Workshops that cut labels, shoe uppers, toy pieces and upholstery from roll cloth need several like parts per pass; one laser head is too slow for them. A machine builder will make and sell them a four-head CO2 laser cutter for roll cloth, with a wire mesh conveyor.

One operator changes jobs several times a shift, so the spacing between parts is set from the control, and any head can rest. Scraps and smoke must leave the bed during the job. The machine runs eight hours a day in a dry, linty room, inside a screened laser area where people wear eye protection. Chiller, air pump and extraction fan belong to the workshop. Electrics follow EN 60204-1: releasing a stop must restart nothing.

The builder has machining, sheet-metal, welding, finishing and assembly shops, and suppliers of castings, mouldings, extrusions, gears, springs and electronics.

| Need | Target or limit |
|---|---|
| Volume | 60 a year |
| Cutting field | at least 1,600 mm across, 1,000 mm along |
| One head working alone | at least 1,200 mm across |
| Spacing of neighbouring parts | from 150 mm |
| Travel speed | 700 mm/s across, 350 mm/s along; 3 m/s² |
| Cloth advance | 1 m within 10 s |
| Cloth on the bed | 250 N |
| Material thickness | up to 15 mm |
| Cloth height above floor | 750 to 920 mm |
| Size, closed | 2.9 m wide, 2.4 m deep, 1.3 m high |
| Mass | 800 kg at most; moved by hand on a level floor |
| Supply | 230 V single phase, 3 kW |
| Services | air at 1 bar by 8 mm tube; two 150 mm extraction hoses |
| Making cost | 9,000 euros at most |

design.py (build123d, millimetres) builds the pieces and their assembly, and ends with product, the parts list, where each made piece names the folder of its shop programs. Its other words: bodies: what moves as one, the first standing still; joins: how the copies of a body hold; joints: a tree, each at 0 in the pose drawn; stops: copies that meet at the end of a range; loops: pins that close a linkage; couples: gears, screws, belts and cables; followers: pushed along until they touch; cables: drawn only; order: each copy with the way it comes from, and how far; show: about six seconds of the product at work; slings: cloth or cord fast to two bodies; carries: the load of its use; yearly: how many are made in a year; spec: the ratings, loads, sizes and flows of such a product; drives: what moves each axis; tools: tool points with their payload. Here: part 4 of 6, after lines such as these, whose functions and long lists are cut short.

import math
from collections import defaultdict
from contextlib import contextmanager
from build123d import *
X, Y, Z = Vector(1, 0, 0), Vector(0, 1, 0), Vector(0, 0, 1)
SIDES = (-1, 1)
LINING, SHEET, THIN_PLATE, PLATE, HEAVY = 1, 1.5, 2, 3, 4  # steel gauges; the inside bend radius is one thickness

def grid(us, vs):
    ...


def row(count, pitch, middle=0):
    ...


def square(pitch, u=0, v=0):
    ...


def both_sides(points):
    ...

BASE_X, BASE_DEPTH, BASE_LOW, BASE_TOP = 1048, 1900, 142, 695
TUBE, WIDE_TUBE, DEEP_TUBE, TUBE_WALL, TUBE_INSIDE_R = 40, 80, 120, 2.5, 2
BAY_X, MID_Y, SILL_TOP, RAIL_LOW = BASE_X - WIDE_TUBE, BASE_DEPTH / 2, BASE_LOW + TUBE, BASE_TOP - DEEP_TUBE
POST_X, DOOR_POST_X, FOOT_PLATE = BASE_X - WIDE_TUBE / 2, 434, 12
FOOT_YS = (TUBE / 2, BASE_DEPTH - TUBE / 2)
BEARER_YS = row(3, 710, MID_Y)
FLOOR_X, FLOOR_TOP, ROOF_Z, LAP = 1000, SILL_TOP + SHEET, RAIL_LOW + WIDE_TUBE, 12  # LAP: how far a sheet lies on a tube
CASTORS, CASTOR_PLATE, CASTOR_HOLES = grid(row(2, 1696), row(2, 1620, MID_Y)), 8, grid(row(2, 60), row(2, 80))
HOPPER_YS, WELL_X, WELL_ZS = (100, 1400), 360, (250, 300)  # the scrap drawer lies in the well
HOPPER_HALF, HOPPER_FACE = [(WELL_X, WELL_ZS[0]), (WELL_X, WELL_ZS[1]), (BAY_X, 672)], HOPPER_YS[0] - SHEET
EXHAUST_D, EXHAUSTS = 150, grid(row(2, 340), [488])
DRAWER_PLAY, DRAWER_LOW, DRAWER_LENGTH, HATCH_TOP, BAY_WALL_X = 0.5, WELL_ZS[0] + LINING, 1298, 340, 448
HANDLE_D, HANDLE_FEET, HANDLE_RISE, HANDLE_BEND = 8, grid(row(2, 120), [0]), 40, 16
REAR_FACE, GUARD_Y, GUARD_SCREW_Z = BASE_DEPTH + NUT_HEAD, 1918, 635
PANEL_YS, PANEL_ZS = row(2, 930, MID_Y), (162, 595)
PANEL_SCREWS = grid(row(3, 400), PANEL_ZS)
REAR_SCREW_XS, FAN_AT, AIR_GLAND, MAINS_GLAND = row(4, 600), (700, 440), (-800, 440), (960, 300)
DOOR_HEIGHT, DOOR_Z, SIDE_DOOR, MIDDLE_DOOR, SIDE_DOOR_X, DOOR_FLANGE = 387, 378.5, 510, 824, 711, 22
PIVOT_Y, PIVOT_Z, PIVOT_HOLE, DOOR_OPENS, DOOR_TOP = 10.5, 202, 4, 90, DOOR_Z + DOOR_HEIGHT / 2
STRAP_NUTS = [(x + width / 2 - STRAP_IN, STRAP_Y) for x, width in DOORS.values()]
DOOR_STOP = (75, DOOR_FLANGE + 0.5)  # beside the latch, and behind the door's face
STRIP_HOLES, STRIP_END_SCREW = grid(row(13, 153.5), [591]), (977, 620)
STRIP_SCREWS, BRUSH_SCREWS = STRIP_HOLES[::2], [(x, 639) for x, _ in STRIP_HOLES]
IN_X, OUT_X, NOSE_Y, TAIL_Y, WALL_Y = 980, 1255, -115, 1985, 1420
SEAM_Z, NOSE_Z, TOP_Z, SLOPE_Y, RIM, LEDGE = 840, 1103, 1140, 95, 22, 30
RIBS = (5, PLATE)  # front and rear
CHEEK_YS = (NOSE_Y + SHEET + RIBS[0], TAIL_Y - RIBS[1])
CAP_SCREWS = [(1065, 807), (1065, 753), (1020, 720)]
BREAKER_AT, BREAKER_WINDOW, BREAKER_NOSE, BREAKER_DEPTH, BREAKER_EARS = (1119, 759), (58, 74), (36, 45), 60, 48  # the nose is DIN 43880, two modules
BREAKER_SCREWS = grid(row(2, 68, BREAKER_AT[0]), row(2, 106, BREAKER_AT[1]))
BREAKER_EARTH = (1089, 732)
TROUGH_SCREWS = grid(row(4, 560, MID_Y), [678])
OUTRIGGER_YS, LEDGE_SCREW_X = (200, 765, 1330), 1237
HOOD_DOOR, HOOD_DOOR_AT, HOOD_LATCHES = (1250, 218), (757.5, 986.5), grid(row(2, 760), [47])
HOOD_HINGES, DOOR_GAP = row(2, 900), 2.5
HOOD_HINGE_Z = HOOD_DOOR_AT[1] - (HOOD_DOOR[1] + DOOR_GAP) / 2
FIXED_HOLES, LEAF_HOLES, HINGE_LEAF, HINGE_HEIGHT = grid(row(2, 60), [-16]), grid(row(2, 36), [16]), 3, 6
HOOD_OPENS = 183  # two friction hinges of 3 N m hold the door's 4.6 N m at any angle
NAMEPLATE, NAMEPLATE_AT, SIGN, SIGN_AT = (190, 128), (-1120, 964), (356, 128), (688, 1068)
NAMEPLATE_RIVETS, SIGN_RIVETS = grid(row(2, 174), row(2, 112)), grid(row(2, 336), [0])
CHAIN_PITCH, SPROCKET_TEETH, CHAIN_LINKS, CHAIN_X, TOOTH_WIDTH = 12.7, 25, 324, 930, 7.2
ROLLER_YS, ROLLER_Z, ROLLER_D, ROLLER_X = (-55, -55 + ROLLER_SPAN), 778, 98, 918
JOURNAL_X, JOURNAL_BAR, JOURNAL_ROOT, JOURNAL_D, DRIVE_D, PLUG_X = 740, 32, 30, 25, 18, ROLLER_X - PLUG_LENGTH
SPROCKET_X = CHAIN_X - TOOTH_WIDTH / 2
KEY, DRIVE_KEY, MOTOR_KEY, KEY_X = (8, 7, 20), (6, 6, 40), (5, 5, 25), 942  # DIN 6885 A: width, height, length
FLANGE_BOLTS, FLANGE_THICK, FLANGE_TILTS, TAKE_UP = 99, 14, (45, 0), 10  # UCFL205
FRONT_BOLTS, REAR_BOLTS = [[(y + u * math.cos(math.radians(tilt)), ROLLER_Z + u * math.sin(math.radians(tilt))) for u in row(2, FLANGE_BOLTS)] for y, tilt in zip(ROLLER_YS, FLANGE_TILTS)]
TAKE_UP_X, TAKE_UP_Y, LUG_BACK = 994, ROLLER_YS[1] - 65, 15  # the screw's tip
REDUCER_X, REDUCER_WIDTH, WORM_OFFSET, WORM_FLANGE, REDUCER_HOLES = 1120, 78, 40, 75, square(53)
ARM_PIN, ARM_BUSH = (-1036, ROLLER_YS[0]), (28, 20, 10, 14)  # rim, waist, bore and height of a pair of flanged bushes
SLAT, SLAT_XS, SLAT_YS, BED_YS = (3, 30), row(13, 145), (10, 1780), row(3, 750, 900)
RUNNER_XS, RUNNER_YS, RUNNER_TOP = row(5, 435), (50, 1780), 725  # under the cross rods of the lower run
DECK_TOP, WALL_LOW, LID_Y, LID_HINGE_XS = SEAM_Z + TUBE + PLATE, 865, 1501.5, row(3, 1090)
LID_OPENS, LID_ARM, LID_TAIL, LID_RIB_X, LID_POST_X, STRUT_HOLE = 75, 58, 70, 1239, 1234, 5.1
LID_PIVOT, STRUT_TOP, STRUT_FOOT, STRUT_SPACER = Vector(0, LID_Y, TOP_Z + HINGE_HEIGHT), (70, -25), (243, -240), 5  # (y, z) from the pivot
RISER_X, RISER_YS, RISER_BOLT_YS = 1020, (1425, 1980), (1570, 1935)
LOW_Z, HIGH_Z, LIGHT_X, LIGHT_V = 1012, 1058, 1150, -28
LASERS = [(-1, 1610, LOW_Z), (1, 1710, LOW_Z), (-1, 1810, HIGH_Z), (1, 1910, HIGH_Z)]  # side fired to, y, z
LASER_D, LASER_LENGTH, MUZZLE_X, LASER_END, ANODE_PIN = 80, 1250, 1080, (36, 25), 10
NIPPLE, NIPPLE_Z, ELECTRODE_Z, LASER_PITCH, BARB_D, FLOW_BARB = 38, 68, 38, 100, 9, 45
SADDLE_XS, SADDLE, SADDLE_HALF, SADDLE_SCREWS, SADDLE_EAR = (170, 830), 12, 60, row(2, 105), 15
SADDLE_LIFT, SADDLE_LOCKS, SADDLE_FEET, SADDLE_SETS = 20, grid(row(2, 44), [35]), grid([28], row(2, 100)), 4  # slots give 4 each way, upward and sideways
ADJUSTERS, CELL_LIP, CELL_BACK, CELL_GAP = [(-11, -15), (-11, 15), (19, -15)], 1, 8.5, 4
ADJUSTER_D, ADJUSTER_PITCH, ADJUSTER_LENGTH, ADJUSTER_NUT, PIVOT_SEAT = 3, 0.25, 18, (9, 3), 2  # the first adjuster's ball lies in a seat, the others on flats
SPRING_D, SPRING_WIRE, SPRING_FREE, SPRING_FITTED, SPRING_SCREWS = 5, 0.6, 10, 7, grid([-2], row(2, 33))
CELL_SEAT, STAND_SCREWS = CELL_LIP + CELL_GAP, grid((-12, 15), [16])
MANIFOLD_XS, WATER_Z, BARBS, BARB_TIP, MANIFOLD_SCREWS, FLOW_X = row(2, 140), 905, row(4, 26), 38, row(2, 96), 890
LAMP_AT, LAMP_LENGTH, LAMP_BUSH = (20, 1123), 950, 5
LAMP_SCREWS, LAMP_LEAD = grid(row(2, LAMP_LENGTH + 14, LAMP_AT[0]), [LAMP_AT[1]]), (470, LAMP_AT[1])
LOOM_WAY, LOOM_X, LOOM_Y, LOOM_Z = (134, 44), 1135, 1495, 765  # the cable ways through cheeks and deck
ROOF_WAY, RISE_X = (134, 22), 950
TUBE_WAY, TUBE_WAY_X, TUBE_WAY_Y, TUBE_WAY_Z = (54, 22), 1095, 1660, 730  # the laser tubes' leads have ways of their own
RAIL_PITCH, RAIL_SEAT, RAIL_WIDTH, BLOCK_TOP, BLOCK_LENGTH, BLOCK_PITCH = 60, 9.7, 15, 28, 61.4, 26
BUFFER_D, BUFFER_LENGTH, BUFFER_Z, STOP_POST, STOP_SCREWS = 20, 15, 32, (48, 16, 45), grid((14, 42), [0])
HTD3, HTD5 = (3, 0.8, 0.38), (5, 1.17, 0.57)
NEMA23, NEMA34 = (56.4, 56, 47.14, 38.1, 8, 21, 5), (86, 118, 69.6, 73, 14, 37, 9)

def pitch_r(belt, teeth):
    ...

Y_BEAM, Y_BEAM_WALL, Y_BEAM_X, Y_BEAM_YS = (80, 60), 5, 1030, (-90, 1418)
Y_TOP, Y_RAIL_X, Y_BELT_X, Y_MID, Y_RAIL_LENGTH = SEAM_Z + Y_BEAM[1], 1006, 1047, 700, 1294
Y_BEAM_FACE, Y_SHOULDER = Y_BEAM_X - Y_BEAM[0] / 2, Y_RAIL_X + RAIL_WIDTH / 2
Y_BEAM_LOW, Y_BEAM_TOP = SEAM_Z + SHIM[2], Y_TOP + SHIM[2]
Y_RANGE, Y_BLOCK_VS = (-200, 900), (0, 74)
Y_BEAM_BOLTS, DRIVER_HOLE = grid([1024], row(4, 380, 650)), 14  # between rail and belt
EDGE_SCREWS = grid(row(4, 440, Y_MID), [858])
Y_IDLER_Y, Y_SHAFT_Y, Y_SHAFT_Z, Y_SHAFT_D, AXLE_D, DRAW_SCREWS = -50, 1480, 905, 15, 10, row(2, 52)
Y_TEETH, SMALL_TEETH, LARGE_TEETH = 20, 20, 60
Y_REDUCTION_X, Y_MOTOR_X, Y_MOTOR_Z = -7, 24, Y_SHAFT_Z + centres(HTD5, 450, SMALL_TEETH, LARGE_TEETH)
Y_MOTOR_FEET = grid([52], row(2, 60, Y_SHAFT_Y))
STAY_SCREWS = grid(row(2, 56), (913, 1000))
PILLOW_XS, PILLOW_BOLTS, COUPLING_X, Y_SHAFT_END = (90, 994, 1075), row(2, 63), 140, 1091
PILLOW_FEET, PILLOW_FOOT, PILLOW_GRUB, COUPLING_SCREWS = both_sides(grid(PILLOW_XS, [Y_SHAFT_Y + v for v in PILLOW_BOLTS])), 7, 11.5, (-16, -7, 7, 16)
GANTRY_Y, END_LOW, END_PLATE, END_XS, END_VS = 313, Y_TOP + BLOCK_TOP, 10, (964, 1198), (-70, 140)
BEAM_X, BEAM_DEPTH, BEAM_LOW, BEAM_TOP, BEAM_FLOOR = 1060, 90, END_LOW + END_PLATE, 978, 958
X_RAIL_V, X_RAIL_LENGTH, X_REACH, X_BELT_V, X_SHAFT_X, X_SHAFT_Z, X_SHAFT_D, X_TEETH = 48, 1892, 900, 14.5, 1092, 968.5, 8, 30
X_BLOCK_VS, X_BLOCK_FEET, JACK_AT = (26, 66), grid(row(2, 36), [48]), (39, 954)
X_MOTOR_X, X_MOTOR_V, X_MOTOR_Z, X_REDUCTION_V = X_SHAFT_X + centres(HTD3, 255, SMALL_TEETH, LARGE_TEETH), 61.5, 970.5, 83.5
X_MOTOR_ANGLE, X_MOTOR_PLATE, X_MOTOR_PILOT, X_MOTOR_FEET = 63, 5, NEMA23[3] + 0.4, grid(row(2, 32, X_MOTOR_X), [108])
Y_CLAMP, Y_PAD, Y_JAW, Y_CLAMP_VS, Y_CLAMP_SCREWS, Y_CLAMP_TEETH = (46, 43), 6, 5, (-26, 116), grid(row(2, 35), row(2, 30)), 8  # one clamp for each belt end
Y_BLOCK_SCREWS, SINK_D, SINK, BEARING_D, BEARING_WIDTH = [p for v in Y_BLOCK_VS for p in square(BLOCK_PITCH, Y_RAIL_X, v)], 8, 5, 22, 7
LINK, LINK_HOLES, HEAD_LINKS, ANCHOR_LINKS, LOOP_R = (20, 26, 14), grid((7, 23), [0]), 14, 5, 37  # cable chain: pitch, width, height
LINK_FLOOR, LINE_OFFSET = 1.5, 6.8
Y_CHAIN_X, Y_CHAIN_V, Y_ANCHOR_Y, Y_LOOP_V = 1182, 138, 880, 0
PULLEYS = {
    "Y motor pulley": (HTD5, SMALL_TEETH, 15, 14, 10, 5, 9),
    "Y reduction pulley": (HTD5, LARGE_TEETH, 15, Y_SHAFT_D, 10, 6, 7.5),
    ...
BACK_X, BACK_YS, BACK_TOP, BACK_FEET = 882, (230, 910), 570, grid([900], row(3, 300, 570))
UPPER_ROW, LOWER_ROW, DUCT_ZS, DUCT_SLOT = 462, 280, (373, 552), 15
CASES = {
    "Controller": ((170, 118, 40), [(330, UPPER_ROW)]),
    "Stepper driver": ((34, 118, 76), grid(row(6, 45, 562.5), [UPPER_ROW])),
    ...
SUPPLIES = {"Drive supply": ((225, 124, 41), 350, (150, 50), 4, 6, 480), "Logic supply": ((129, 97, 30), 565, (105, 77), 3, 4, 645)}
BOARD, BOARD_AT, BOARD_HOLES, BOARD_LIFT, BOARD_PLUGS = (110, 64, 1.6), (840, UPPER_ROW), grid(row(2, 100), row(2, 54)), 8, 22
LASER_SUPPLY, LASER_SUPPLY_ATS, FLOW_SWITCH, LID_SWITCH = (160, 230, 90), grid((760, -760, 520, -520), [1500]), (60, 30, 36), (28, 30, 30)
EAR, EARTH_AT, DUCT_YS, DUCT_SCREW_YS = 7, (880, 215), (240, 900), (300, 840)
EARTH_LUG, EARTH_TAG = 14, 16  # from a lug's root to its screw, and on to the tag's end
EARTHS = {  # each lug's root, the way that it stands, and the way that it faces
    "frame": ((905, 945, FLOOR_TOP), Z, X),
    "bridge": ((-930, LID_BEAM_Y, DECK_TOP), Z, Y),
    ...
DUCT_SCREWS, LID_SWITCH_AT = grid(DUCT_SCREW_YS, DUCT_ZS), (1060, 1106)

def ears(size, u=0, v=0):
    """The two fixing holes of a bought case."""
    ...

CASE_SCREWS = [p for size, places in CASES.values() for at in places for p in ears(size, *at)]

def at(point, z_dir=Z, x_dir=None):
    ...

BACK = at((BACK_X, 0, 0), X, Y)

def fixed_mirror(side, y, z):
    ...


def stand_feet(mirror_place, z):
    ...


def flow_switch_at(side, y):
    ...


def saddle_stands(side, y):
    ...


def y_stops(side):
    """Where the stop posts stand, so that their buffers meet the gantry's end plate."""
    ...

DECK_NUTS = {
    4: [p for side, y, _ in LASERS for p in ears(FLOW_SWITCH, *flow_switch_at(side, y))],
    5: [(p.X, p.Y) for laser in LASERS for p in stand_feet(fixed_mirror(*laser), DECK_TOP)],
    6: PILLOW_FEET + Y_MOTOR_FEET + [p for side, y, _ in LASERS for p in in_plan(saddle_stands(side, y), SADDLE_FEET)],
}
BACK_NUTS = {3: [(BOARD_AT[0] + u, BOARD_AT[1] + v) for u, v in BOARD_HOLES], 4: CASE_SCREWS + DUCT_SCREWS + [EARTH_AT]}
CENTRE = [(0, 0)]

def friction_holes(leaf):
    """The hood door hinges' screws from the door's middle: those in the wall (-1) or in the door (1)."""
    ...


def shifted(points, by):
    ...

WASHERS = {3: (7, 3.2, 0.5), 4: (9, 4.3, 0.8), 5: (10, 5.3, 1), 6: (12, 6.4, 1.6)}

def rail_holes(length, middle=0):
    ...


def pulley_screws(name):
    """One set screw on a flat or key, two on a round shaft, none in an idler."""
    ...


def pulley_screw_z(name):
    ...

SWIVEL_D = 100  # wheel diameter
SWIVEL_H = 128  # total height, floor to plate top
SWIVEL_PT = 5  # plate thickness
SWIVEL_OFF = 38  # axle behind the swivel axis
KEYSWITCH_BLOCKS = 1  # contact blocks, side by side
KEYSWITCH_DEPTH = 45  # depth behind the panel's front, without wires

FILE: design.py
def make_keyswitch_contacts():
    deep = KEYSWITCH_DEPTH - 20
    with BuildPart() as block:
        with Locations((0, 0, -16)):
            Box(30, 34, 8)  # carrier, clamped on the barrel
        with Locations((0, 0, -14)):
            Cylinder(11.05, 4, mode=Mode.SUBTRACT)
        with Locations((0, 0, -20 - deep / 2)):
            with GridLocations(20, 1, KEYSWITCH_BLOCKS, 1):
                Box(9.8, 40, deep)
        with Locations((0, 0, -KEYSWITCH_DEPTH)):
            with GridLocations(20, 30, KEYSWITCH_BLOCKS, 2):
                Cylinder(3.3, 8, mode=Mode.SUBTRACT)
        with Locations((0, 0, -KEYSWITCH_DEPTH + 3)):
            with GridLocations(20, 30, KEYSWITCH_BLOCKS, 2):
                Cylinder(2.9, 2)  # terminal screws
                with Locations((0, 0, -1)):
                    Box(5, 0.8, 1.2, mode=Mode.SUBTRACT)
        with Locations((0, 0, -KEYSWITCH_DEPTH + 8)):
            with GridLocations(20, 40, KEYSWITCH_BLOCKS, 2):
                Box(5, 8, 4, mode=Mode.SUBTRACT)  # wire entries
    return block.part


# Cabinet fan, as sold
FAN92_S = 92  # side of the square frame
FAN92_T = 25  # depth of the frame
FAN92_P = 82.5  # pitch of the four screw holes
FAN92_HOLE = 4.3  # screw hole
FAN92_FL = 4  # thickness of each of the two flanges
FAN92_BORE = 88.2  # air duct's inner diameter
FAN92_HUB = 37  # rotor hub's diameter
FAN92_BLADES = 7  # blades
FAN92_ARMS = 4  # struts that hold the motor
FAN92_ARM = 3  # depth of the struts
FAN92_WIRE = 1.4  # lead's outer diameter


def make_fan92_frame():
    with BuildPart() as frame:
        with BuildSketch(Plane.XY, Plane.XY.offset(FAN92_T - FAN92_FL)):
            RectangleRounded(FAN92_S, FAN92_S, (FAN92_S - FAN92_P) * 0.42)
        extrude(amount=FAN92_FL)
        with Locations((0, 0, FAN92_T / 2)):
            Cylinder(FAN92_S / 2 - 0.2, FAN92_T)
            Cylinder(FAN92_BORE / 2, FAN92_T, mode=Mode.SUBTRACT)
        with Locations((0, 0, FAN92_ARM / 2)):
            Cylinder(FAN92_HUB / 2, FAN92_ARM)  # motor's base, with the circuit board inside
        reach = (FAN92_BORE + 1 - FAN92_HUB) / 2 + 1
        for k in range(FAN92_ARMS):
            with Locations(Location((0, 0, 0), (0, 0, 360 / FAN92_ARMS * k - 90)) * Location((FAN92_HUB / 2 - 1 + reach / 2, 0, FAN92_ARM / 2))):
                Box(reach, 2 * FAN92_WIRE + 1.4, FAN92_ARM)
        with Locations(*[(x, y, FAN92_T / 2) for x in (-FAN92_P / 2, FAN92_P / 2) for y in (-FAN92_P / 2, FAN92_P / 2)]):
            Cylinder(FAN92_HOLE / 2, FAN92_T, mode=Mode.SUBTRACT)
        with Locations((0, -FAN92_HUB / 2 + 1 - FAN92_S / 2, FAN92_WIRE / 2)):
            Box(2 * FAN92_WIRE + 0.1, FAN92_S, FAN92_WIRE + 0.1, mode=Mode.SUBTRACT)  # the leads' channel, out through the flange
    return frame.part


def make_fan92_rotor():
    low, high = FAN92_ARM + 0.4, FAN92_T - 0.5
    tall, tip = high - low - 0.8, FAN92_BORE / 2 - 0.012 * FAN92_S - 0.1
    with BuildPart() as blade:
        for r, lean in ((FAN92_HUB / 2 - 0.6, 48), (tip + 2, 28)):
            c, s = math.cos(math.radians(lean)), math.sin(math.radians(lean))
            half = tall / s / 2 * 0.94
            with BuildSketch(Plane((r, 0, (low + high) / 2), (0, c, s), (1, 0, 0))):
                with BuildLine():
                    ThreePointArc((-half, 0), (0, half * 0.14 + 0.5 + FAN92_S / 150), (half, 0))
                    ThreePointArc((half, 0), (0, half * 0.14), (-half, 0))
                make_face()
        loft()
        with Locations((0, 0, (low + high) / 2)):
            Cylinder(tip, high - low, mode=Mode.INTERSECT)
    with BuildPart() as rotor:
        with Locations((0, 0, (low + high) / 2)):
            Cylinder(FAN92_HUB / 2, high - low)
        fillet(rotor.edges().group_by(Axis.Z)[-1], FAN92_HUB * 0.04)
        for k in range(FAN92_BLADES):
            add(blade.part.rotate(Axis.Z, 360 / FAN92_BLADES * k))
    return rotor.part


def make_fan92_leads():
    start, end = -FAN92_HUB / 2 + 0.9, -FAN92_S / 2 - 12  # the first 12 mm of about 300
    with BuildPart() as leads:
        with Locations(*[Location((x, (start + end) / 2, FAN92_WIRE / 2), (90, 0, 0)) for x in (-FAN92_WIRE / 2, FAN92_WIRE / 2)]):
            Cylinder(FAN92_WIRE / 2 - 0.02, start - end)
    return leads.part


# Friction hinge, as sold
TORQUE_L = 60  # length along the pin
TORQUE_W = 60  # width, open flat
TORQUE_T = 7  # leaf thickness
TORQUE_K = 16  # barrel diameter
TORQUE_PIN = 8  # pin diameter
TORQUE_HAND = 1  # 1 left: the fixed leaf at the left, seen from the front with the longer barrel at the bottom; -1 right
TORQUE_SPLIT = 37.2  # length of the fixed leaf's barrel
TORQUE_PX = 36  # screw pitch across the pin
TORQUE_PY = 36  # screw pitch along the pin
TORQUE_HOLE = 6.4  # screw hole
TORQUE_SINK = 12.8  # countersink diameter


def torque_helper(side, low, high):
    """A leaf whose barrel reaches from low to high along the pin."""
    inner = TORQUE_K / 2 + 0.3
    with BuildPart() as leaf:
        with Locations((side * (TORQUE_W / 2 + inner) / 2, 0, TORQUE_T / 2)):
            Box(TORQUE_W / 2 - inner, TORQUE_L, TORQUE_T)
        fillet(leaf.edges().filter_by(Axis.Z).sort_by(lambda e: side * e.center().X)[-2:], 3)
        chamfer(leaf.faces().sort_by(Axis.Z)[-1].edges().sort_by(lambda e: side * e.center().X)[1:], 0.6)
        with Locations((side * (inner + 0.1) / 2, (low + high) / 2, TORQUE_T / 2)):
            Box(inner + 0.1, high - low, TORQUE_T)
        with Locations(Location((0, (low + high) / 2, TORQUE_K / 2), (90, 0, 0))):
            Cylinder(TORQUE_K / 2, high - low)
            Cylinder(TORQUE_PIN / 2 + 0.02, high - low, mode=Mode.SUBTRACT)
        with Locations((side * TORQUE_PX / 2, -TORQUE_PY / 2, TORQUE_T), (side * TORQUE_PX / 2, TORQUE_PY / 2, TORQUE_T)):
            CounterSinkHole(TORQUE_HOLE / 2, TORQUE_SINK / 2, counter_sink_angle=90)
    return leaf.part


def make_torque_fixed_leaf():
    return torque_helper(-TORQUE_HAND, -TORQUE_L / 2, TORQUE_SPLIT - TORQUE_L / 2)


def make_torque_moving_leaf():
    return torque_helper(TORQUE_HAND, TORQUE_SPLIT - TORQUE_L / 2 + 0.2, TORQUE_L / 2)


def make_torque_pin():
    with BuildPart() as pin:
        with Locations(Location((0, 0, TORQUE_K / 2), (90, 0, 0))):
            Cylinder(TORQUE_PIN / 2, TORQUE_L - 1)  # held in the fixed leaf; the moving one rubs on it
    return pin.part


# Gas spring, as sold
STRUT_L = 365  # length extended, between the eyes' middles
STRUT_STROKE = 150  # stroke
STRUT_ROD = 6  # rod diameter
STRUT_TUBE = 15  # tube diameter
STRUT_BODY = 180  # tube length
STRUT_PIN = 6.1  # hole in the eye
STRUT_EYE = 12  # eye's outer diameter
STRUT_T = 6  # eye's thickness
STRUT_END = 16  # eye's middle to its shoulder


def strut_helper(x, way):
    with BuildPart() as eye:  # a flat eye at x, its neck pointing along way
        Cylinder(STRUT_EYE / 2, STRUT_T)
        with Locations((way * (STRUT_END - 3) / 2, 0, 0)):
            Box(STRUT_END - 3, 0.8 * STRUT_EYE, STRUT_T)
        with Locations(Location((way * (STRUT_END - 1.5), 0, 0), (0, 90, 0))):
            Cylinder(0.45 * STRUT_EYE, 3)  # the round shoulder
        Cylinder(STRUT_PIN / 2, STRUT_T, mode=Mode.SUBTRACT)
    return eye.part.moved(Location((x, 0, 0)))


def make_strut_tube():
    with BuildPart() as tube:
        with Locations(Location((STRUT_END, 0, 0), (0, 90, 0))):
            Cylinder(STRUT_TUBE / 2, STRUT_BODY, align=(Align.CENTER, Align.CENTER, Align.MIN))
        fillet(tube.faces().sort_by(Axis.X)[0].edges(), 0.2 * STRUT_TUBE)
        fillet(tube.faces().sort_by(Axis.X)[-1].edges(), 0.1 * STRUT_TUBE)
        with Locations(Location((STRUT_END + STRUT_BODY - 0.6 * STRUT_TUBE, 0, 0), (0, 90, 0))):
            Torus(STRUT_TUBE / 2 + 0.6, 1.2, mode=Mode.SUBTRACT)  # the groove rolled in to hold the rod's guide
        with Locations(Location((STRUT_END + STRUT_BODY, 0, 0), (0, 90, 0))):
            Cylinder(STRUT_ROD / 2 + 0.1, STRUT_BODY - 6, align=(Align.CENTER, Align.CENTER, Align.MAX), mode=Mode.SUBTRACT)
        add(strut_helper(0, 1))
    return tube.part


def make_strut_rod():
    with BuildPart() as rod:
        with Locations(Location((STRUT_L - STRUT_END, 0, 0), (0, 90, 0))):
            Cylinder(STRUT_ROD / 2, STRUT_L - 2 * STRUT_END - 8 - STRUT_STROKE, align=(Align.CENTER, Align.CENTER, Align.MAX))  # its inner end stops short of the tube's end when pushed in
        add(strut_helper(STRUT_L, -1))
    return rod.part


# Shoulder screw, as sold
SHOULDER_D = 6  # shoulder diameter, h8
SHOULDER_L = 12  # shoulder length, +0.25 / 0
SHOULDER_M = 5  # thread, major diameter
SHOULDER_PITCH = 0.8  # thread pitch
SHOULDER_B = 9.5  # thread length below the shoulder, neck included
SHOULDER_NECK = 3.86  # neck diameter between thread and shoulder
SHOULDER_NECKW = 2.4  # neck length, without thread
SHOULDER_RELIEF = 2  # grinding relief under the head, where the shoulder doesn't guide
SHOULDER_HEAD = 10  # head diameter
SHOULDER_K = 4.5  # head height
SHOULDER_HEX = 3  # hexagon socket, across flats
SHOULDER_SOCKET = 2.4  # socket depth


def make_shoulder_screw():
    down = (Align.CENTER, Align.CENTER, Align.MAX)
    with BuildPart() as screw:
        with Locations((0, 0, SHOULDER_L + SHOULDER_K)):
            Cylinder(SHOULDER_HEAD / 2, SHOULDER_K, align=down)
        chamfer(screw.edges().group_by(Axis.Z)[-1], 0.04 * SHOULDER_HEAD)
        with BuildSketch(Plane.XY.offset(SHOULDER_L + SHOULDER_K)):
            RegularPolygon(SHOULDER_HEX / 2, 6, major_radius=False)
        extrude(amount=-SHOULDER_SOCKET, mode=Mode.SUBTRACT)
        with Locations((0, 0, SHOULDER_L)):
            Cylinder(0.47 * SHOULDER_D, SHOULDER_RELIEF, align=down)
        with Locations((0, 0, SHOULDER_L - SHOULDER_RELIEF)):
            Cylinder(SHOULDER_D / 2, SHOULDER_L - SHOULDER_RELIEF, align=down)  # the ground shoulder
        chamfer(screw.edges().group_by(Axis.Z)[0], 0.03 * SHOULDER_D)
        Cylinder(SHOULDER_NECK / 2, SHOULDER_NECKW, align=down)
        with Locations((0, 0, -SHOULDER_NECKW)):
            Cylinder(SHOULDER_M / 2, SHOULDER_B - SHOULDER_NECKW, align=down)  # the thread, at its major diameter
        chamfer(screw.edges().group_by(Axis.Z)[0], 0.6 * SHOULDER_PITCH)
    return screw.part


# The build: each call places copies and is a step in the order of assembly
PLACES, BODIES, TAGS = defaultdict(list), defaultdict(list), {}
ORDER, JOINS, JOINTS, STOPS, LOOPS, COUPLES, DRIVES, TOOLS, SLINGS, CABLES = [[]], [], [], [], [], [], [], [], [], []
HOME, GANTRY, FLIP = Pos(0, 0, 0), Pos(0, GANTRY_Y, 0), Rot(180, 0, 0)
PAST_LEDGE = [Z * 50, -Y * 5, Z * 220]  # the way out of the bridge, past the ledge of its back


def copy_of(piece, place, body="frame"):
    PLACES[piece].append(place)
    BODIES[body].append(f"{piece}-{len(PLACES[piece])}")
    return BODIES[body][-1]


def step(names, way, travel):
    """way: where the copies come from, a list of moves, or how a belt is laid in place."""
    if isinstance(way, str):
        ORDER[-1].append({"put": names, "in_place": way})
    else:
        ORDER[-1].append({"put": names, "path": way} if isinstance(way, list) else {"put": names, "from": way, "travel": travel})
    return names


def out_of(place):
    return Plane(place).z_dir


def put(piece, place=HOME, way=None, travel=60, body="frame", **joins):
    name, = step([copy_of(piece, place, body)], out_of(place) if way is None else way, travel)
    JOINS.extend([name, other, kind] for kind, others in joins.items() for other in others)
    return name


def unit(place, parts, way=None, travel=60):
    """The parts of one bought unit, as {piece: body}."""
    return step([copy_of(piece, place, body) for piece, body in parts.items()], out_of(place) if way is None else way, travel)


def screws(piece, places, body="frame", travel=None, then=()):
    travel, way = travel or float(piece.rpartition("x")[2]) + 2, out_of(places[0])
    return step([copy_of(piece, place, body) for place in places], [way * travel, *then] if then else way, travel)


@contextmanager
def group(name, way=Z, travel=300):
    ORDER.append([])
    yield
    steps = ORDER.pop()
    ORDER[-1].append({"group": name, "steps": steps})
    step(["@" + name], way, travel)


def facing(way, level, points, origin=HOME):
    return [origin * at((level, u, v) if way.X else (u, level, v) if way.Y else (u, v, level), way) for u, v in points]


def over(place, points, height=0):
    return [place * Pos(u, v, height) for u, v in points]


def under(place, points, depth=0):
    return [place * Pos(u, v, -depth) * FLIP for u, v in points]


def handed(side, y):
    """A right-hand piece, or the same piece turned end for end about y for the left."""
    return HOME if side > 0 else Pos(0, 2 * y, 0) * Rot(0, 0, 180)


def sided(side, points):
    return [(side * x, v) for x, v in points]


def hand(side):
    return "Right" if side > 0 else "Left"


def hinge(name, on, point, axis, **more):
    JOINTS.append({"name": name, "type": "hinge", "on": on, "moves": name, "at": point, "axis": axis, **more})


def slide(name, on, moves, point, axis, travel, **more):
    JOINTS.append({"name": name, "type": "slide", "on": on, "moves": moves, "at": point, "axis": axis, "range": travel, **more})


def couple(follows, drive, follower, driver, **more):
    COUPLES.append({"follows": follows, "drive": drive, "between": [follower, driver], **more})


def fit_nuts(d, host, places, body="frame"):
    JOINS.extend([nut, host, "press"] for nut in screws(f"Clinch nut M{d}", places, body, 10))


def fit_rivet_nuts(host, places):
    JOINS.extend([nut, host, "crimp"] for nut in screws("Rivet nut", places, travel=14))


def fit_tag(name, place, body="frame"):
    put("Earth tag", place, travel=10, body=body)
    screws("Cap screw M4x6", over(place, CENTRE, 1), body)
    TAGS[name] = (place * Pos(0, EARTH_TAG, 0.5)).position


def fit_earth(name, host, body="frame"):
    root, up, face = EARTHS[name]
    place = at(up * EARTH_LUG + root, face, up.cross(face))
    put("Earth lug", place, up, 20, body, weld=[host])
    fit_tag(name, place, body)


def fit_hose_clip(host, tip, way, piece="Hose clip"):
    put(piece, at(tip, way, X if way.Z else Z), travel=15, clamp=[host])


def fit_with_washers(screw, d, places, body="frame", travel=None, then=()):
    screws(f"Washer M{d}", places, body, travel or 5, then)
    screws(screw, [place * Pos(0, 0, WASHERS[d][2]) for place in places], body, travel, then)


def fit_stops(places, body="frame"):
    for place in places:
        with group(f"end stop {len(PLACES['Stop post']) + 1}", Z, 60):
            put("Stop post", place, body=body)
            put("End buffer", place * at(Z * BUFFER_Z, -X), travel=10, body=body)
        screws("Cap screw M5x55", over(place, STOP_SCREWS, STOP_POST[2]), body)


def fit_set_screw(place, d, length, radius, z, body, way=X, travel=None):
    screws(f"Set screw M{d}x{length}", [place * at(way * (radius + length) + Z * z, way)], body, travel)


def fit_pulley(name, place, body, way, travel=60):
    wheel = put(name, place, way, travel, body)
    belt, teeth, *_, screw, tip = PULLEYS[name]
    for axis in pulley_screws(name):
        fit_set_screw(place, screw, max(screw, 5), tip, pulley_screw_z(name), body, X if axis == "X" else Y, round(pitch_r(belt, teeth)))
    return wheel


def fit_stepper(motor, place, leads, on, rotor, screw="Cap screw M5x10", then=()):
    """The shaft's flat or key lies toward the place's x; leads is the way that the wires leave."""
    name, axis = "Small stepper" if motor is NEMA23 else "Large stepper", out_of(place)
    case = [copy_of(name + part, at(place.position, axis, axis.cross(leads)), on) for part in ("", " stator", " leads")]
    shaft = copy_of(name + " shaft", place * Rot(0, 0, -90), rotor)
    with group(rotor, [-axis * (motor[5] + 3), *then]):
        step([*case, shaft], Z, 60)
        if motor is NEMA34:
            put("Motor key", place * Pos(motor[4] / 2, 0, motor[5] - MOTOR_KEY[2] / 2), Plane(place).x_dir, 10, rotor)
    screws(screw, under(place, square(motor[2]), motor[6]), on, motor[1] + 15, then)
    hinge(rotor, on, place.position, axis)
    return [case[0], shaft]


def fit_mirror(place, body):
    ball = ADJUSTER_D / 2
    heads, sunk = over(place, ADJUSTERS, ADJUSTER_LENGTH - CELL_SEAT), ball - math.sqrt(ball**2 - (PIVOT_SEAT / 2) ** 2)
    with group(f"mirror cell {len(PLACES['Mirror']) + 1}", out_of(place), 25):
        for piece in ("Mirror cell", "Mirror", "Mirror ring"):
            put(piece, place, travel=20, body=body)
        screws("Adjuster nut", over(place, ADJUSTERS, CELL_BACK), body, 10)
        screws("Mirror adjuster", [heads[0] * Pos(0, 0, -sunk), *heads[1:]], body, 22)
    screws("Mirror spring", over(place, SPRING_SCREWS, CELL_BACK), body, 20)
    screws("Cap screw M3x25", over(place, SPRING_SCREWS, CELL_BACK + SPRING_FITTED), body)


def fit_mirror_stand(piece, place, floor, body):
    put(piece, place, Z, 40, body)
    screws("Cap screw M5x10", [Pos(p) for p in stand_feet(place, floor + PLATE)], body)


def fit_chain_end(piece, place, body):
    put(piece, place, travel=20, body=body)
    screws("Button screw M3x5", over(place, LINK_HOLES, LINK_FLOOR), body)


def fit_latch(place, door):
    put("Latch case", place, travel=30, body=door)
    put("Latch stirrup", place, -out_of(place), 22, door)


def fit_tongue(place, door, *then):
    name = f"latch {len(PLACES['Latch tongue']) + 1}"
    put("Latch tongue", place, [-out_of(place) * 40, *then], body=name)
    hinge(name, door, place.position, out_of(place), range=[0, 90])
    return name


def fit_handle(place, body):
    put("Bow handle", place, body=body)
    screws("Button screw M4x8", under(place, HANDLE_FEET, SHEET), body)


def fit_hinges(places, door, opens):
    for place in places:
        unit(place, {"Fixed hinge leaf": "frame", "Moving hinge leaf": door}, travel=20)
    for body, holes in (("frame", FIXED_HOLES), (door, LEAF_HOLES)):
        screws("Tapping screw 4.2x9.5", [hole for place in places for hole in over(place, holes, HINGE_LEAF)], body)
    hinge(door, "frame", (places[0] * Pos(0, 0, HINGE_HEIGHT)).position, Plane(places[0]).x_dir, range=[0, opens], holds_by="hand")


def fit_friction_hinges(place, door, latches):
    for spot in over(place, grid(HOOD_HINGES, [HOOD_HINGE_Z - HOOD_DOOR_AT[1]])):
        fixed, _, moving = unit(spot * Rot(0, 0, 90), {"Fixed friction leaf": "frame", "Friction pin": "frame", "Moving friction leaf": door}, travel=20)
    for body, leaf in zip(("frame", door), SIDES):
        screws("Countersunk screw M6x12", over(place, friction_holes(leaf), TORQUE_T + 0.32), body)
    hinge(door, "frame", (spot * Pos(0, 0, TORQUE_K / 2)).position, Plane(place).x_dir, range=[0, HOOD_OPENS], holds_by=[moving, fixed], after=dict.fromkeys(latches, 90))


def fit_panel_switch(piece, head, place, body):
    unit(place, {piece: "frame", f"{piece} {head}": body})
    put(piece + " nut", place, -out_of(place), 50)


def fit_gland(place):
    put("Gland", place, travel=20)
    put("Gland nut", place, -out_of(place), 20)


def side_anchor(side):
    return at((side * Y_CHAIN_X, Y_ANCHOR_Y, SEAM_Z), Z, -Y)


def weld_frame():
    """MIG welds throughout; sheets are stitched on."""
    # Rivet nuts and earth tags are listed with the pieces that carry them; they go in after the coat
    sill = put("Front sill")
    door_posts = [put("Door post", Pos(side * DOOR_POST_X, 0, 0), weld=[sill]) for side in SIDES]
    rail = put("Front rail", weld=door_posts)
    fronts = [put(f"{hand(side)} front post", HOME, X * side, weld=[sill, rail]) for side in SIDES]
    sills = [put("Side sill", handed(side, MID_Y), Y, weld=[front]) for side, front in zip(SIDES, fronts)]
    bearers = [put("Floor bearer", Pos(0, y, 0), weld=sills) for y in BEARER_YS]
    fit_earth("frame", put("Cabinet floor", weld=bearers))
    front_floor = put("Front floor", HOME, [Z * 10, Y * 30, Z * 60], weld=[sill, bearers[0]])
    rear_floor = put("Rear floor", handed(-1, MID_Y), weld=bearers[-1:])
    fit_rivet_nuts(rail, facing(-Y, 0, STRIP_SCREWS))
    fit_rivet_nuts(rail, facing(-Z, RAIL_LOW, STRAP_NUTS))
    for x in row(3, SIDE_DOOR_X):
        put("Door stop", at((x + DOOR_STOP[0], DOOR_STOP[1] - SHEET, RAIL_LOW), -Y, X), -Z, weld=[rail])
    rails, rear_posts = [], []
    for side, front, side_sill in zip(SIDES, fronts, sills):
        middle = put("Middle post", Pos(side * (BASE_X - TUBE / 2), MID_Y, 0), weld=[side_sill])
        rails.append(put("Side rail", handed(side, MID_Y), Z, 150, weld=[front, middle]))
        fit_rivet_nuts(front, facing(-Y, 0, sided(side, [STRIP_END_SCREW])))
        for host, level, more in ((side_sill, PANEL_ZS[0], []), (rails[-1], PANEL_ZS[1], TROUGH_SCREWS)):
            fit_rivet_nuts(host, facing(X * side, side * BASE_X, [(y + u, z) for y in PANEL_YS for u, z in PANEL_SCREWS if z == level] + more))
        rear_posts.append(put("Rear post", Pos(side * POST_X, FOOT_YS[1], 0), Y, weld=[side_sill, rails[-1]]))
        for post, y in zip((front, rear_posts[-1]), FOOT_YS):
            put("Foot plate", Pos(side * POST_X, y, BASE_LOW), -Z, weld=[post])
    rear_sill = put("Rear sill", HOME, Y, weld=[*rear_posts, rear_floor])
    rear_rail = put("Rear rail", HOME, Y, weld=rear_posts)
    for host, levels in ((rear_sill, PANEL_ZS[:1]), (rear_rail, (PANEL_ZS[1], GUARD_SCREW_Z))):
        fit_rivet_nuts(host, facing(Y, BASE_DEPTH, grid(REAR_SCREW_XS, levels)))
    for x, y in CASTORS:
        put("Castor plate", Pos(x, y, BASE_LOW - CASTOR_PLATE), -Z, weld=[sill, bearers[0]] if y < MID_Y else [rear_sill, bearers[-1]])
    hopper = put("Hopper", travel=460, weld=rails)
    hopper_front = put("Hopper front", Pos(0, HOPPER_YS[0], 0), Z, 520, weld=[hopper, front_floor])
    back = put("Hopper back", Pos(0, HOPPER_YS[1], 0), Z, 460, weld=[hopper])
    for side, post in zip(SIDES, door_posts):
        put("Bay wall", Pos(side * BAY_WALL_X, 0, 0), Z, 520, weld=[post, hopper_front])
    put("Front roof", weld=[rail, hopper_front])
    for place in facing(Y, HOPPER_YS[1] + SHEET, EXHAUSTS):
        put("Exhaust spigot", place, weld=[back])
    put("Rear roof", weld=[rear_rail, back, *rails])
    for x in RUNNER_XS:
        put("Return runner", Pos(x, 0, 0), weld=[hopper_front, back])
    cheeks = []
    for side, side_rail in zip(SIDES, rails):
        cheeks.append(put(f"{hand(side)} cheek", weld=[side_rail]))
        fit_nuts(6, cheeks[-1], facing(-Z, SEAM_Z - HEAVY, sided(side, Y_BEAM_BOLTS + grid([RISER_X], RISER_BOLT_YS))))
        put("Take-up lug", at((side * TAKE_UP_X, TAKE_UP_Y - LUG_BACK, ROLLER_Z), -Y, X * side), X * side, 80, weld=cheeks[-1:])
        arms = [put("Outrigger", Pos(0, y, 0) * handed(side, 0), X * side, 80, weld=cheeks[-1:]) for y in OUTRIGGER_YS]
        tray = put("Side chain tray", Pos(side * Y_CHAIN_X, 0, 0), weld=arms[:2])
        fit_nuts(3, tray, under(side_anchor(side), LINK_HOLES, SHEET))
        for piece, y, t, end in zip(("Front rib", "Rear rib"), CHEEK_YS, RIBS, SIDES):
            put(piece, Pos(0, y + end * t / 2, 0) * handed(side, 0), Y * end, weld=cheeks[-1:])
    fit_nuts(6, cheeks[0], facing(-Z, BASE_TOP, [ARM_PIN]))
    bed = [put("Bed bearer", Pos(0, y, 0), travel=100, weld=cheeks) for y in BED_YS]
    for x in SLAT_XS:
        put("Bed slat", Pos(x, 0, 0), weld=bed)


def fit_grommets():
    for side in SIDES:
        for roof, cheek, y, z in (("Roof grommet", "Cheek grommet", LOOM_Y, LOOM_Z), ("Short roof grommet", "Short cheek grommet", TUBE_WAY_Y, TUBE_WAY_Z)):
            put(roof, at((side * RISE_X, y, ROOF_Z), Z, Y), "threaded")
            put(cheek, at((side * IN_X, y, z), X * side, Y), "threaded")


def fit_feet():
    feet = grid(row(2, 2 * POST_X), FOOT_YS)
    screws("Nut M16", facing(-Z, BASE_LOW, feet), travel=30)
    screws("Levelling foot", facing(-Z, 0, feet), travel=60)
    for k, place in enumerate(facing(Z, BASE_LOW - CASTOR_PLATE, CASTORS), 1):
        fork, wheel = f"castor {k}", f"castor wheel {k}"
        unit(place * Rot(0, 0, -90), {"Castor top": "frame", "Castor fork": fork, "Castor wheel": wheel}, -Z, 5)
        for side, holes in zip(SIDES, (CASTOR_HOLES[:2], CASTOR_HOLES[2:])):
            screws("Hexagon bolt M8x12", under(place, holes, SWIVEL_PT), travel=12.5, then=[X * side * 40])
        hinge(fork, "frame", place.position, Z)
        hinge(wheel, fork, place.position + (0, SWIVEL_OFF, SWIVEL_D / 2 - SWIVEL_H), X)

def fit_drawer():
    body, place = "scrap drawer", Pos(0, HOPPER_FACE, 0)
    with group(body, -Y, HOPPER_YS[1] + 20):
        tray = put("Scrap drawer", place, body=body)
        put("Scrap hatch", place, -Y, body=body, weld=[tray])
        fit_handle(place * at((0, -SHEET, WELL_ZS[1]), -Y, X), body)
    slide(body, "frame", body, (0, HOPPER_YS[0], DRAWER_LOW), -Y, [0, DRAWER_LENGTH], comes_out=True, after={"latch 6": 90, "middle door": DOOR_OPENS})


def fit_electrics():
    with group("switchgear", [Z * 3, X * 250]):
        plate = put("Back plate")
        for d, points in BACK_NUTS.items():
            fit_nuts(d, plate, under(BACK, points, THIN_PLATE))
        for name, (_, y, (along, across), d, length, _) in SUPPLIES.items():
            unit(BACK * Pos(y, LOWER_ROW), {name: "frame", name + " cover": "frame"})
            holes = grid(row(2, along, y), row(2, across, LOWER_ROW))
            screws(f"Washer M{d}", under(BACK, holes, THIN_PLATE), travel=5)
            screws(f"Button screw M{d}x{length}", under(BACK, holes, THIN_PLATE + WASHERS[d][2]))
        for name, (size, places) in CASES.items():
            screws(name, over(BACK, places), travel=20)
        screws("Wire duct", over(BACK, grid([0], DUCT_ZS)), travel=20)
        screws("Cap screw M4x6", over(BACK, CASE_SCREWS + DUCT_SCREWS, THIN_PLATE))
        put("Earth tag", BACK * Pos(*EARTH_AT))
        screws("Cap screw M4x6", over(BACK, [EARTH_AT], 1))
        board = BACK * Pos(*BOARD_AT, BOARD_LIFT)
        screws("Board spacer", over(board, BOARD_HOLES, -BOARD_LIFT), travel=20)
        put("Interlock board", board)
        screws("Cap screw M3x14", over(board, BOARD_HOLES, BOARD[2]))
    screws("Tapping screw 4.2x9.5", facing(Z, FLOOR_TOP + THIN_PLATE, BACK_FEET))
    fit_gland(at((*MAINS_GLAND, SILL_TOP), -Z))
    step([copy_of("Laser supply", place) for place in facing(Z, FLOOR_TOP, LASER_SUPPLY_ATS)], Y, 600)
    screws("Tapping screw 4.2x9.5", facing(Z, FLOOR_TOP + THIN_PLATE, [p for spot in LASER_SUPPLY_ATS for p in ears(LASER_SUPPLY, *spot)]))
    with group("main breaker", Y, 50):
        seat = CHEEK_YS[0] + SHEET
        bracket = put("Breaker bracket", Pos(0, seat, 0))
        place = at((BREAKER_AT[0], seat + BREAKER_DEPTH, BREAKER_AT[1]), -Y, X)
        tag = at((BREAKER_EARTH[0], place.position.Y + THIN_PLATE, BREAKER_EARTH[1]), Y, -X)
        fit_nuts(4, bracket, under(tag, CENTRE, THIN_PLATE))
        fit_tag("breaker", tag)
        fit_nuts(4, bracket, facing(Y, seat + THIN_PLATE, BREAKER_SCREWS) + under(place, grid(row(2, BREAKER_EARS), [0]), THIN_PLATE))
        unit(place, {"Breaker": "frame", "Breaker toggle": "frame"}, travel=80)
        screws("Cap screw M4x6", over(place, grid(row(2, BREAKER_EARS), [0]), THIN_PLATE))
        put("Breaker shield", Pos(0, CHEEK_YS[0], 0), -Y, 20)
    for side, piece in zip(SIDES, ("Plain cap", "Breaker cap")):
        put(piece, Pos(0, NOSE_Y + SHEET / 2, 0) * handed(side, 0), -Y)
        put(f"{hand(side)} sprocket guard", HOME, -Y, 130)
    screws("Button screw M5x10", facing(-Y, NOSE_Y - PLATE, both_sides(CAP_SCREWS)))
    screws("Button screw M4x12", facing(-Y, NOSE_Y, BREAKER_SCREWS))


def fit_conveyor():
    sprockets = defaultdict(list)
    for body, y, key_way, tilt, bolts in zip(("conveyor", "rear roller"), ROLLER_YS, (Z, -Z), FLANGE_TILTS, (FRONT_BOLTS, REAR_BOLTS)):
        ends = {side: at((0, y, ROLLER_Z), X * side, key_way) for side in SIDES}
        with group(body):
            core = put("Roller core", ends[1], body=body)
            for side, end in ends.items():
                with group(f"{body} {hand(side).lower()} end", X * side, 200):
                    journal = put("Drive journal" if (body, side) == ("conveyor", -1) else "Journal", end * Pos(0, 0, JOURNAL_X), body=body)
                    put("Roller disc", end * Pos(0, 0, JOURNAL_X), X * -side, 20, body, weld=[journal])
                    put("Roller plug", end * Pos(0, 0, PLUG_X), travel=260, body=body, weld=[journal, core])
            put("Roller cover", ends[1], travel=2000, body=body, press=[core])
            for side, end in ends.items():
                put("Sprocket key", end * Pos(JOURNAL_D / 2, 0, KEY_X), key_way, 10, body)
                sprockets[side].append(put("Sprocket", end * Pos(0, 0, SPROCKET_X), travel=240, body=body))
                fit_set_screw(end, 6, 6, JOURNAL_D / 2 + 3, KEY_X, body)
        for side in SIDES:
            place = Pos(side * (IN_X + HEAVY), y, ROLLER_Z) * Rot(tilt, 0, 0) * at((0, 0, 0), X * side, Y)
            unit(place, {"Flange housing": "frame", "Flange outer ring": "frame", "Flange inner ring": body}, travel=180)
            screws("Hexagon bolt M14x35", facing(X * side, side * (IN_X + HEAVY + FLANGE_THICK), bolts))
            for nut in facing(X * -side, side * IN_X, bolts):
                put("Nut M14", nut, travel=20)
        hinge(body, "frame", (0, y, ROLLER_Z), X)
    screws("Nut M10", facing(-Y, TAKE_UP_Y - LUG_BACK - FOOT_PLATE, both_sides([(TAKE_UP_X, ROLLER_Z)])), travel=20)
    screws("Hexagon bolt M10x50", facing(-Y, TAKE_UP_Y - 50, both_sides([(TAKE_UP_X, ROLLER_Z)])))

    front = Pos(0, ROLLER_YS[0], ROLLER_Z)
    _, *chains = step([copy_of("Mesh belt", front)] + [copy_of("Edge chain", front * Pos(side * CHAIN_X, 0, 0)) for side in SIDES], "threaded", 0)
    for side, chain in zip(SIDES, chains):
        couple("rear roller", "conveyor", *reversed(sprockets[side]), belt=chain)

    centre, pin = Vector(-REDUCER_X, ROLLER_YS[0], ROLLER_Z), Pos(*ARM_PIN, BASE_TOP + HEAVY)
    case, motor = at(centre, X, Y), at(centre + Y * WORM_FLANGE + Z * WORM_OFFSET, -Y, Z)
    put("Reducer key", at(centre + Z * DRIVE_D / 2, X, Z), Z, 10, "conveyor")
    with group("conveyor drive", -X, 260):
        _, wheel, worm = step([copy_of("Reducer case", case), copy_of("Reducer wheel", at(centre, X, Z), "conveyor"), copy_of("Reducer worm", motor, "conveyor rotor")], Z, 60)
        stepper_parts = fit_stepper(NEMA34, motor, -Z, "frame", "conveyor rotor", "Cap screw M6x20")
        put("Torque arm", HOME, X)
        for half in (HOME, FLIP):
            put("Arm bush", pin * Pos(0, 0, ARM_BUSH[3] / 2) * half, travel=20)
        put("Arm sleeve", pin, travel=20)
        screws("Cap screw M6x12", over(case, REDUCER_HOLES, REDUCER_WIDTH / 2 + HEAVY))
    fit_with_washers("Hexagon bolt M6x25", 6, over(pin, CENTRE, ARM_BUSH[3]), then=[Y * 110])
    couple("conveyor rotor", "conveyor", worm, wheel, ratio=10, unit=True)
    DRIVES.append({"joint": "conveyor", "by": stepper_parts, "rated": 30, "peak": 39, "speed": 170})


def fit_y_guides():
    idlers = {}
    for side in SIDES:
        screws("Beam shim", facing(Z, SEAM_Z, sided(side, Y_BEAM_BOLTS)), travel=10)
        with group(f"{hand(side)} rail beam"):
            beam = put(f"{hand(side)} rail beam")
            draw = at((side * Y_BELT_X, Y_BEAM_YS[0], Y_SHAFT_Z), -Y, X)
            put("Draw plate", draw, weld=[beam])
            put("Y rail", at((side * Y_RAIL_X, Y_MID, Y_TOP), Z, Y))
            screws("Cap screw M4x14", facing(Z, Y_TOP + RAIL_SEAT, grid([side * Y_RAIL_X], rail_holes(Y_RAIL_LENGTH, Y_MID))))
            for v in Y_BLOCK_VS:
                put("Y block", GANTRY * at((side * Y_RAIL_X, v, Y_TOP), Z, Y), Y, 1150, "gantry")
        fit_with_washers("Cap screw M6x16", 6, facing(Z, Y_BEAM_LOW + Y_BEAM_WALL, sided(side, Y_BEAM_BOLTS)), travel=80)
        fit_stops(y_stops(side))
        body, place = f"{hand(side).lower()} Y idler", at((side * Y_BELT_X, Y_IDLER_Y, Y_SHAFT_Z), X, Y)
        with group(body, Z, 60):
            put("Idler axle", place)
            _, idlers[side] = unit(place, {"Y idler sleeve": "frame", "Y idler": body})
        screws("Hexagon bolt M5x50", over(draw, grid(DRAW_SCREWS, [0]), HEAVY))
        hinge(body, "frame", place.position, X)
        fit_chain_end("Chain anchor end", side_anchor(side), "frame")
        put("Edge strip", handed(side, Y_MID), X * -side, 20)
        screws("Button screw M4x8", facing(X * -side, side * (Y_BEAM_FACE - SHEET), EDGE_SCREWS))
    return idlers


def fit_bridge():
    with group("bridge"):
        deck = put("Bridge deck")
        for d, points in DECK_NUTS.items():
            fit_nuts(d, deck, facing(-Z, DECK_TOP - PLATE, points))
        for side in SIDES:
            put("Bridge riser", Pos(side * RISER_X, 0, 0), -Z, weld=[deck])
        walls = [put("Bridge wall", HOME, -Y, 100, weld=[deck]), put("Bridge back", HOME, Y, weld=[deck])]
        walls.append(put("Wall beam", HOME, Y, 100, weld=walls[:1]))
        for side in SIDES:
            put("Lid post", Pos(LID_PIVOT + X * side * (LID_POST_X + FOOT_PLATE / 2)), weld=[deck])
            put("Bridge end", Pos(side * (OUT_X - SHEET / 2), 0, 0), X * side, weld=[deck, *walls])
        fit_earth("bridge", deck)
        for side in SIDES:
            put("Deck grommet", at((side * LOOM_X, LOOM_Y, DECK_TOP - PLATE), Z, Y), "threaded")
            put("Short deck grommet", at((side * TUBE_WAY_X, TUBE_WAY_Y, DECK_TOP - PLATE), Z, Y), "threaded")
        for side, y, z in LASERS:
            for stand in saddle_stands(side, y):
                with group(f"saddle {len(PLACES['Saddle foot']) + 1}", PAST_LEDGE):
                    put("Saddle foot", stand)
                    put("Low saddle" if z == LOW_Z else "High saddle", at((stand.position.X, y, z), X, Y), X * -side)
                    fit_with_washers("Cap screw M6x16", 6, facing(X, SADDLE / 2 + PLATE, SADDLE_LOCKS, stand))
                fit_with_washers("Cap screw M6x12", 6, over(stand, SADDLE_FEET, PLATE))
        put("Sign plate", Pos(SIGN_AT[0], WALL_Y, SIGN_AT[1]), -Y)
        screws("Rivet", facing(-Y, WALL_Y - SHEET, shifted(SIGN_RIVETS, SIGN_AT)), travel=10)
    screws("Cap screw M6x12", facing(Z, SEAM_Z + TUBE_WALL, grid(row(2, 2 * RISER_X), RISER_BOLT_YS)), travel=70)
    put("Strip lamp", at((LAMP_AT[0], WALL_Y, LAMP_AT[1]), -Y, X))
    screws("Tapping screw 4.2x9.5", facing(-Y, WALL_Y - THIN_PLATE, LAMP_SCREWS))


def fit_y_drive():
    """The endless belt goes over the centre shaft's left end before that end has its pillow block."""
    def on_shaft(x, side=1):
        return at((x, Y_SHAFT_Y, Y_SHAFT_Z), X * side, Y * side)

    def fit_pillow(x, collar, travel, then=()):
        unit(on_shaft(x, collar), {"Pillow block": "frame", "Pillow inner ring": "Y shaft"}, [X * math.copysign(travel, x), *then])
        fit_set_screw(on_shaft(x, collar), 4, 5, Y_SHAFT_D / 2, PILLOW_GRUB, "Y shaft")

    def bolt_pillows(*xs):
        screws("Cap screw M6x16", facing(Z, DECK_TOP + PILLOW_FOOT, [foot for foot in PILLOW_FEET if foot[0] in xs]), travel=60, then=[Y * 100])

    (middle, inner, outer), pulleys, lifted_in = PILLOW_XS, {}, [Z * 150, Y * 80, Z * 160]
    with group("cross shaft", lifted_in):
        put("Centre shaft", on_shaft(0), body="Y shaft")
        large = fit_pulley("Y reduction pulley", on_shaft(Y_REDUCTION_X), "Y shaft", X, 170)
        fit_pillow(middle, -1, 80)
    bolt_pillows(middle)
    hinge("Y shaft", "frame", on_shaft(0).position, X)
    with group("Y motor bracket", [Z * 40, Y * 90]):
        put("Y motor stay", Pos(0, WALL_Y + SHEET, 0), -Y, weld=[put("Y motor bracket")])
    screws("Cap screw M6x12", facing(Z, DECK_TOP + HEAVY, Y_MOTOR_FEET), travel=45, then=[Y * 100])
    screws("Button screw M5x8", facing(-Y, WALL_Y, STAY_SCREWS))
    motor = at((Y_MOTOR_X, Y_SHAFT_Y, Y_MOTOR_Z), -X, Y)
    stepper_parts = fit_stepper(NEMA34, motor, Y, "frame", "Y rotor", "Cap screw M6x20", [Y * 70])
    screws("Lock nut M6", over(motor, square(NEMA34[2]), HEAVY), travel=15, then=[Y * 70])
    small = fit_pulley("Y motor pulley", at((Y_REDUCTION_X, Y_SHAFT_Y, Y_MOTOR_Z), X, Y), "Y rotor", [-X * 60, Y * 70])
    couple("Y rotor", "Y shaft", small, large, belt=put("Y reduction belt", Pos(Y_REDUCTION_X, 0, 0), "threaded"))
    fit_pillow(-middle, 1, 80, lifted_in)
    bolt_pillows(-middle)
    for side in SIDES:
        put("Shaft coupling", on_shaft(side * COUPLING_X), [X * side * 100, *lifted_in], body="Y shaft")
        with group(f"{hand(side)} half shaft", [X * side * 22, *lifted_in]):
            put("Half shaft", on_shaft(0, side), body="Y shaft")
            fit_pillow(side * inner, -side, 120)
            pulleys[side] = fit_pulley("Y pulley", on_shaft(side * Y_BELT_X, -side), "Y shaft", X * side, 80)
            fit_pillow(side * outer, side, 30)
        bolt_pillows(side * inner, side * outer)
        screws("Set screw M6x6", facing(Y, Y_SHAFT_Y + Y_SHAFT_D / 2 + 6, [(side * COUPLING_X + u, Y_SHAFT_Z) for u in COUPLING_SCREWS]), "Y shaft", 15, [X * side * 100, *lifted_in])
    DRIVES.append({"joint": "Y", "by": stepper_parts, "rated": 480, "peak": 940, "speed": 400})
    return pulleys


def fit_lasers():
    for x in MANIFOLD_XS:
        place = at((x, TAIL_Y - SHEET, WATER_Z), -Y, X)
        manifold = put("Water manifold", place, travel=50)
        for tip in over(place, grid(BARBS, [0]), BARB_TIP):
            fit_hose_clip(manifold, tip.position, -Y)
        screws("Button screw M5x8", under(place, grid(MANIFOLD_SCREWS, [0]), SHEET))
    for side, y, z in LASERS:
        switch = put("Flow switch", Pos(*flow_switch_at(side, y), DECK_TOP))
        for way in (-X, X):
            fit_hose_clip(switch, way * FLOW_BARB + (*flow_switch_at(side, y), WATER_Z), way)
        screws("Cap screw M4x8", facing(Z, DECK_TOP + THIN_PLATE, ears(FLOW_SWITCH, *flow_switch_at(side, y))))
    for k, (side, y, z) in enumerate(LASERS, 1):
        saddles = [at((side * x, y, z), X, Y) for x in SADDLE_XS]
        with group(f"laser {k}", Z, 200):
            tube = put("Laser tube", at((side * MUZZLE_X, y, z), X * -side, Y * -side))
            liners = [put("Saddle liner", place, X * side, 950, press=[tube]) for place in saddles]
            for along, way in ((NIPPLE_Z, Z), (LASER_LENGTH - NIPPLE_Z, -Z)):
                fit_hose_clip(tube, way * NIPPLE + (side * (MUZZLE_X - along), y, z), way, "Nylon hose clip")
            put("Anode boot", at((side * (MUZZLE_X - LASER_LENGTH), y, z), X * -side), travel=40, press=[tube])
        for place, liner in zip(saddles, liners):
            put("Saddle cap", place, PAST_LEDGE, clamp=[liner])
        screws("Cap screw M5x25", facing(Z, z + SADDLE_EAR, [(side * x, y + v) for x, v in grid(SADDLE_XS, SADDLE_SCREWS)]))
        fit_mirror_stand("Low mirror stand" if z == LOW_Z else "High mirror stand", fixed_mirror(side, y, z), DECK_TOP, "frame")
        fit_mirror(fixed_mirror(side, y, z), "frame")
    place = at((LID_SWITCH_AT[0], TAIL_Y - SHEET, LID_SWITCH_AT[1]), -Y, Z)
    unit(place, {"Lid switch": "frame", "Lid switch plunger": "lid switch"}, travel=20)
    slide("lid switch", "frame", "lid switch", place.position, Z, [-1, 2], after={"lid": LID_OPENS})
    screws("Tapping screw 4.2x9.5", over(place, ears(LID_SWITCH), THIN_PLATE))


def fit_x_motor(large):
    """The belt goes on while the motor's plate is still loose; it is drawn tight, and the plate is screwed down."""
    motor = GANTRY * at((X_MOTOR_X, X_MOTOR_V, X_MOTOR_Z), Y, Z)
    with group("X motor", Y, 100):
        put("X motor plate", GANTRY, body="gantry")
        stepper_parts = fit_stepper(NEMA23, motor, X, "gantry", "X rotor")
        small = fit_pulley("X motor pulley", motor * Pos(0, 0, X_REDUCTION_V - X_MOTOR_V) * FLIP, "X rotor", Y)
    couple("X rotor", "X shaft", small, large, belt=put("X reduction belt", GANTRY * Pos(0, X_REDUCTION_V, 0), "threaded", body="gantry"))
    fit_with_washers("Cap screw M5x14", 5, over(GANTRY, X_MOTOR_FEET, BEAM_LOW + X_MOTOR_PLATE), "gantry")
    DRIVES.append({"joint": "X4", "by": stepper_parts, "rated": 80, "peak": 240, "speed": 800})


def fit_gantry_end(side):
    """An end plate with its X pulley: driven at the right, idle at the left. Gives that pulley and the Y belt's rear clamp."""
    body, block = "X shaft" if side > 0 else "X idler", GANTRY * Pos(side * X_SHAFT_X, 0, 0)
    front, back = X_BLOCK_VS

    def on_shaft(v):
        return block * at((0, v, X_SHAFT_Z), Y, Z)

    with group(f"{hand(side)} gantry end"):
        seat = put("Bearing block", block, body="gantry")
        inner_rings = []
        for v, way in ((front, -Y), (back - BEARING_WIDTH, Y)):
            outer, inner = unit(on_shaft(v), {"Bearing outer ring": "gantry", "Bearing inner ring": body}, way, 20)
            JOINS.append([outer, seat, "press"])
            inner_rings.append(inner)
        shaft = put("X drive shaft" if side > 0 else "X idler shaft", on_shaft(0), -Y, 90, body, press=inner_rings)
        put("E-clip", on_shaft(back), -Z, 15, body, snap=[shaft])
        wheel = fit_pulley("X pulley", on_shaft(X_BELT_V), body, -Y)
        hinge(body, "gantry", on_shaft(front).position, Y)
        if side > 0:
            large = fit_pulley("X reduction pulley", on_shaft(X_REDUCTION_V), body, Y)
        put(f"{hand(side)} end plate", GANTRY, -Z, body="gantry")
        screws("Cap screw M5x20", facing(-Z, END_LOW, X_BLOCK_FEET, block), "gantry")
        if side > 0:
            fit_x_motor(large)
        fit_chain_end("Chain anchor end", GANTRY * at((side * Y_CHAIN_X, Y_CHAIN_V, END_LOW), -Z, -Y), "gantry")
    screws("Cap screw M4x10", facing(Z, BEAM_LOW - SINK, sided(side, Y_BLOCK_SCREWS), GANTRY), "gantry")
    for end, v in zip(SIDES, Y_CLAMP_VS):
        place = GANTRY * Pos(side * Y_BELT_X, v, 0)
        put("Y belt pad", place * Pos(0, 0, END_LOW), Y * end, 70, "gantry")
        clamp = put("Y belt clamp", place * Pos(0, 0, Y_SHAFT_Z + pitch_r(HTD5, Y_TEETH) - HTD5[2]), Y * end, 70, "gantry")
        screws("Cap screw M4x18", over(place, Y_CLAMP_SCREWS, BEAM_LOW - SINK), "gantry")
    return wheel, clamp
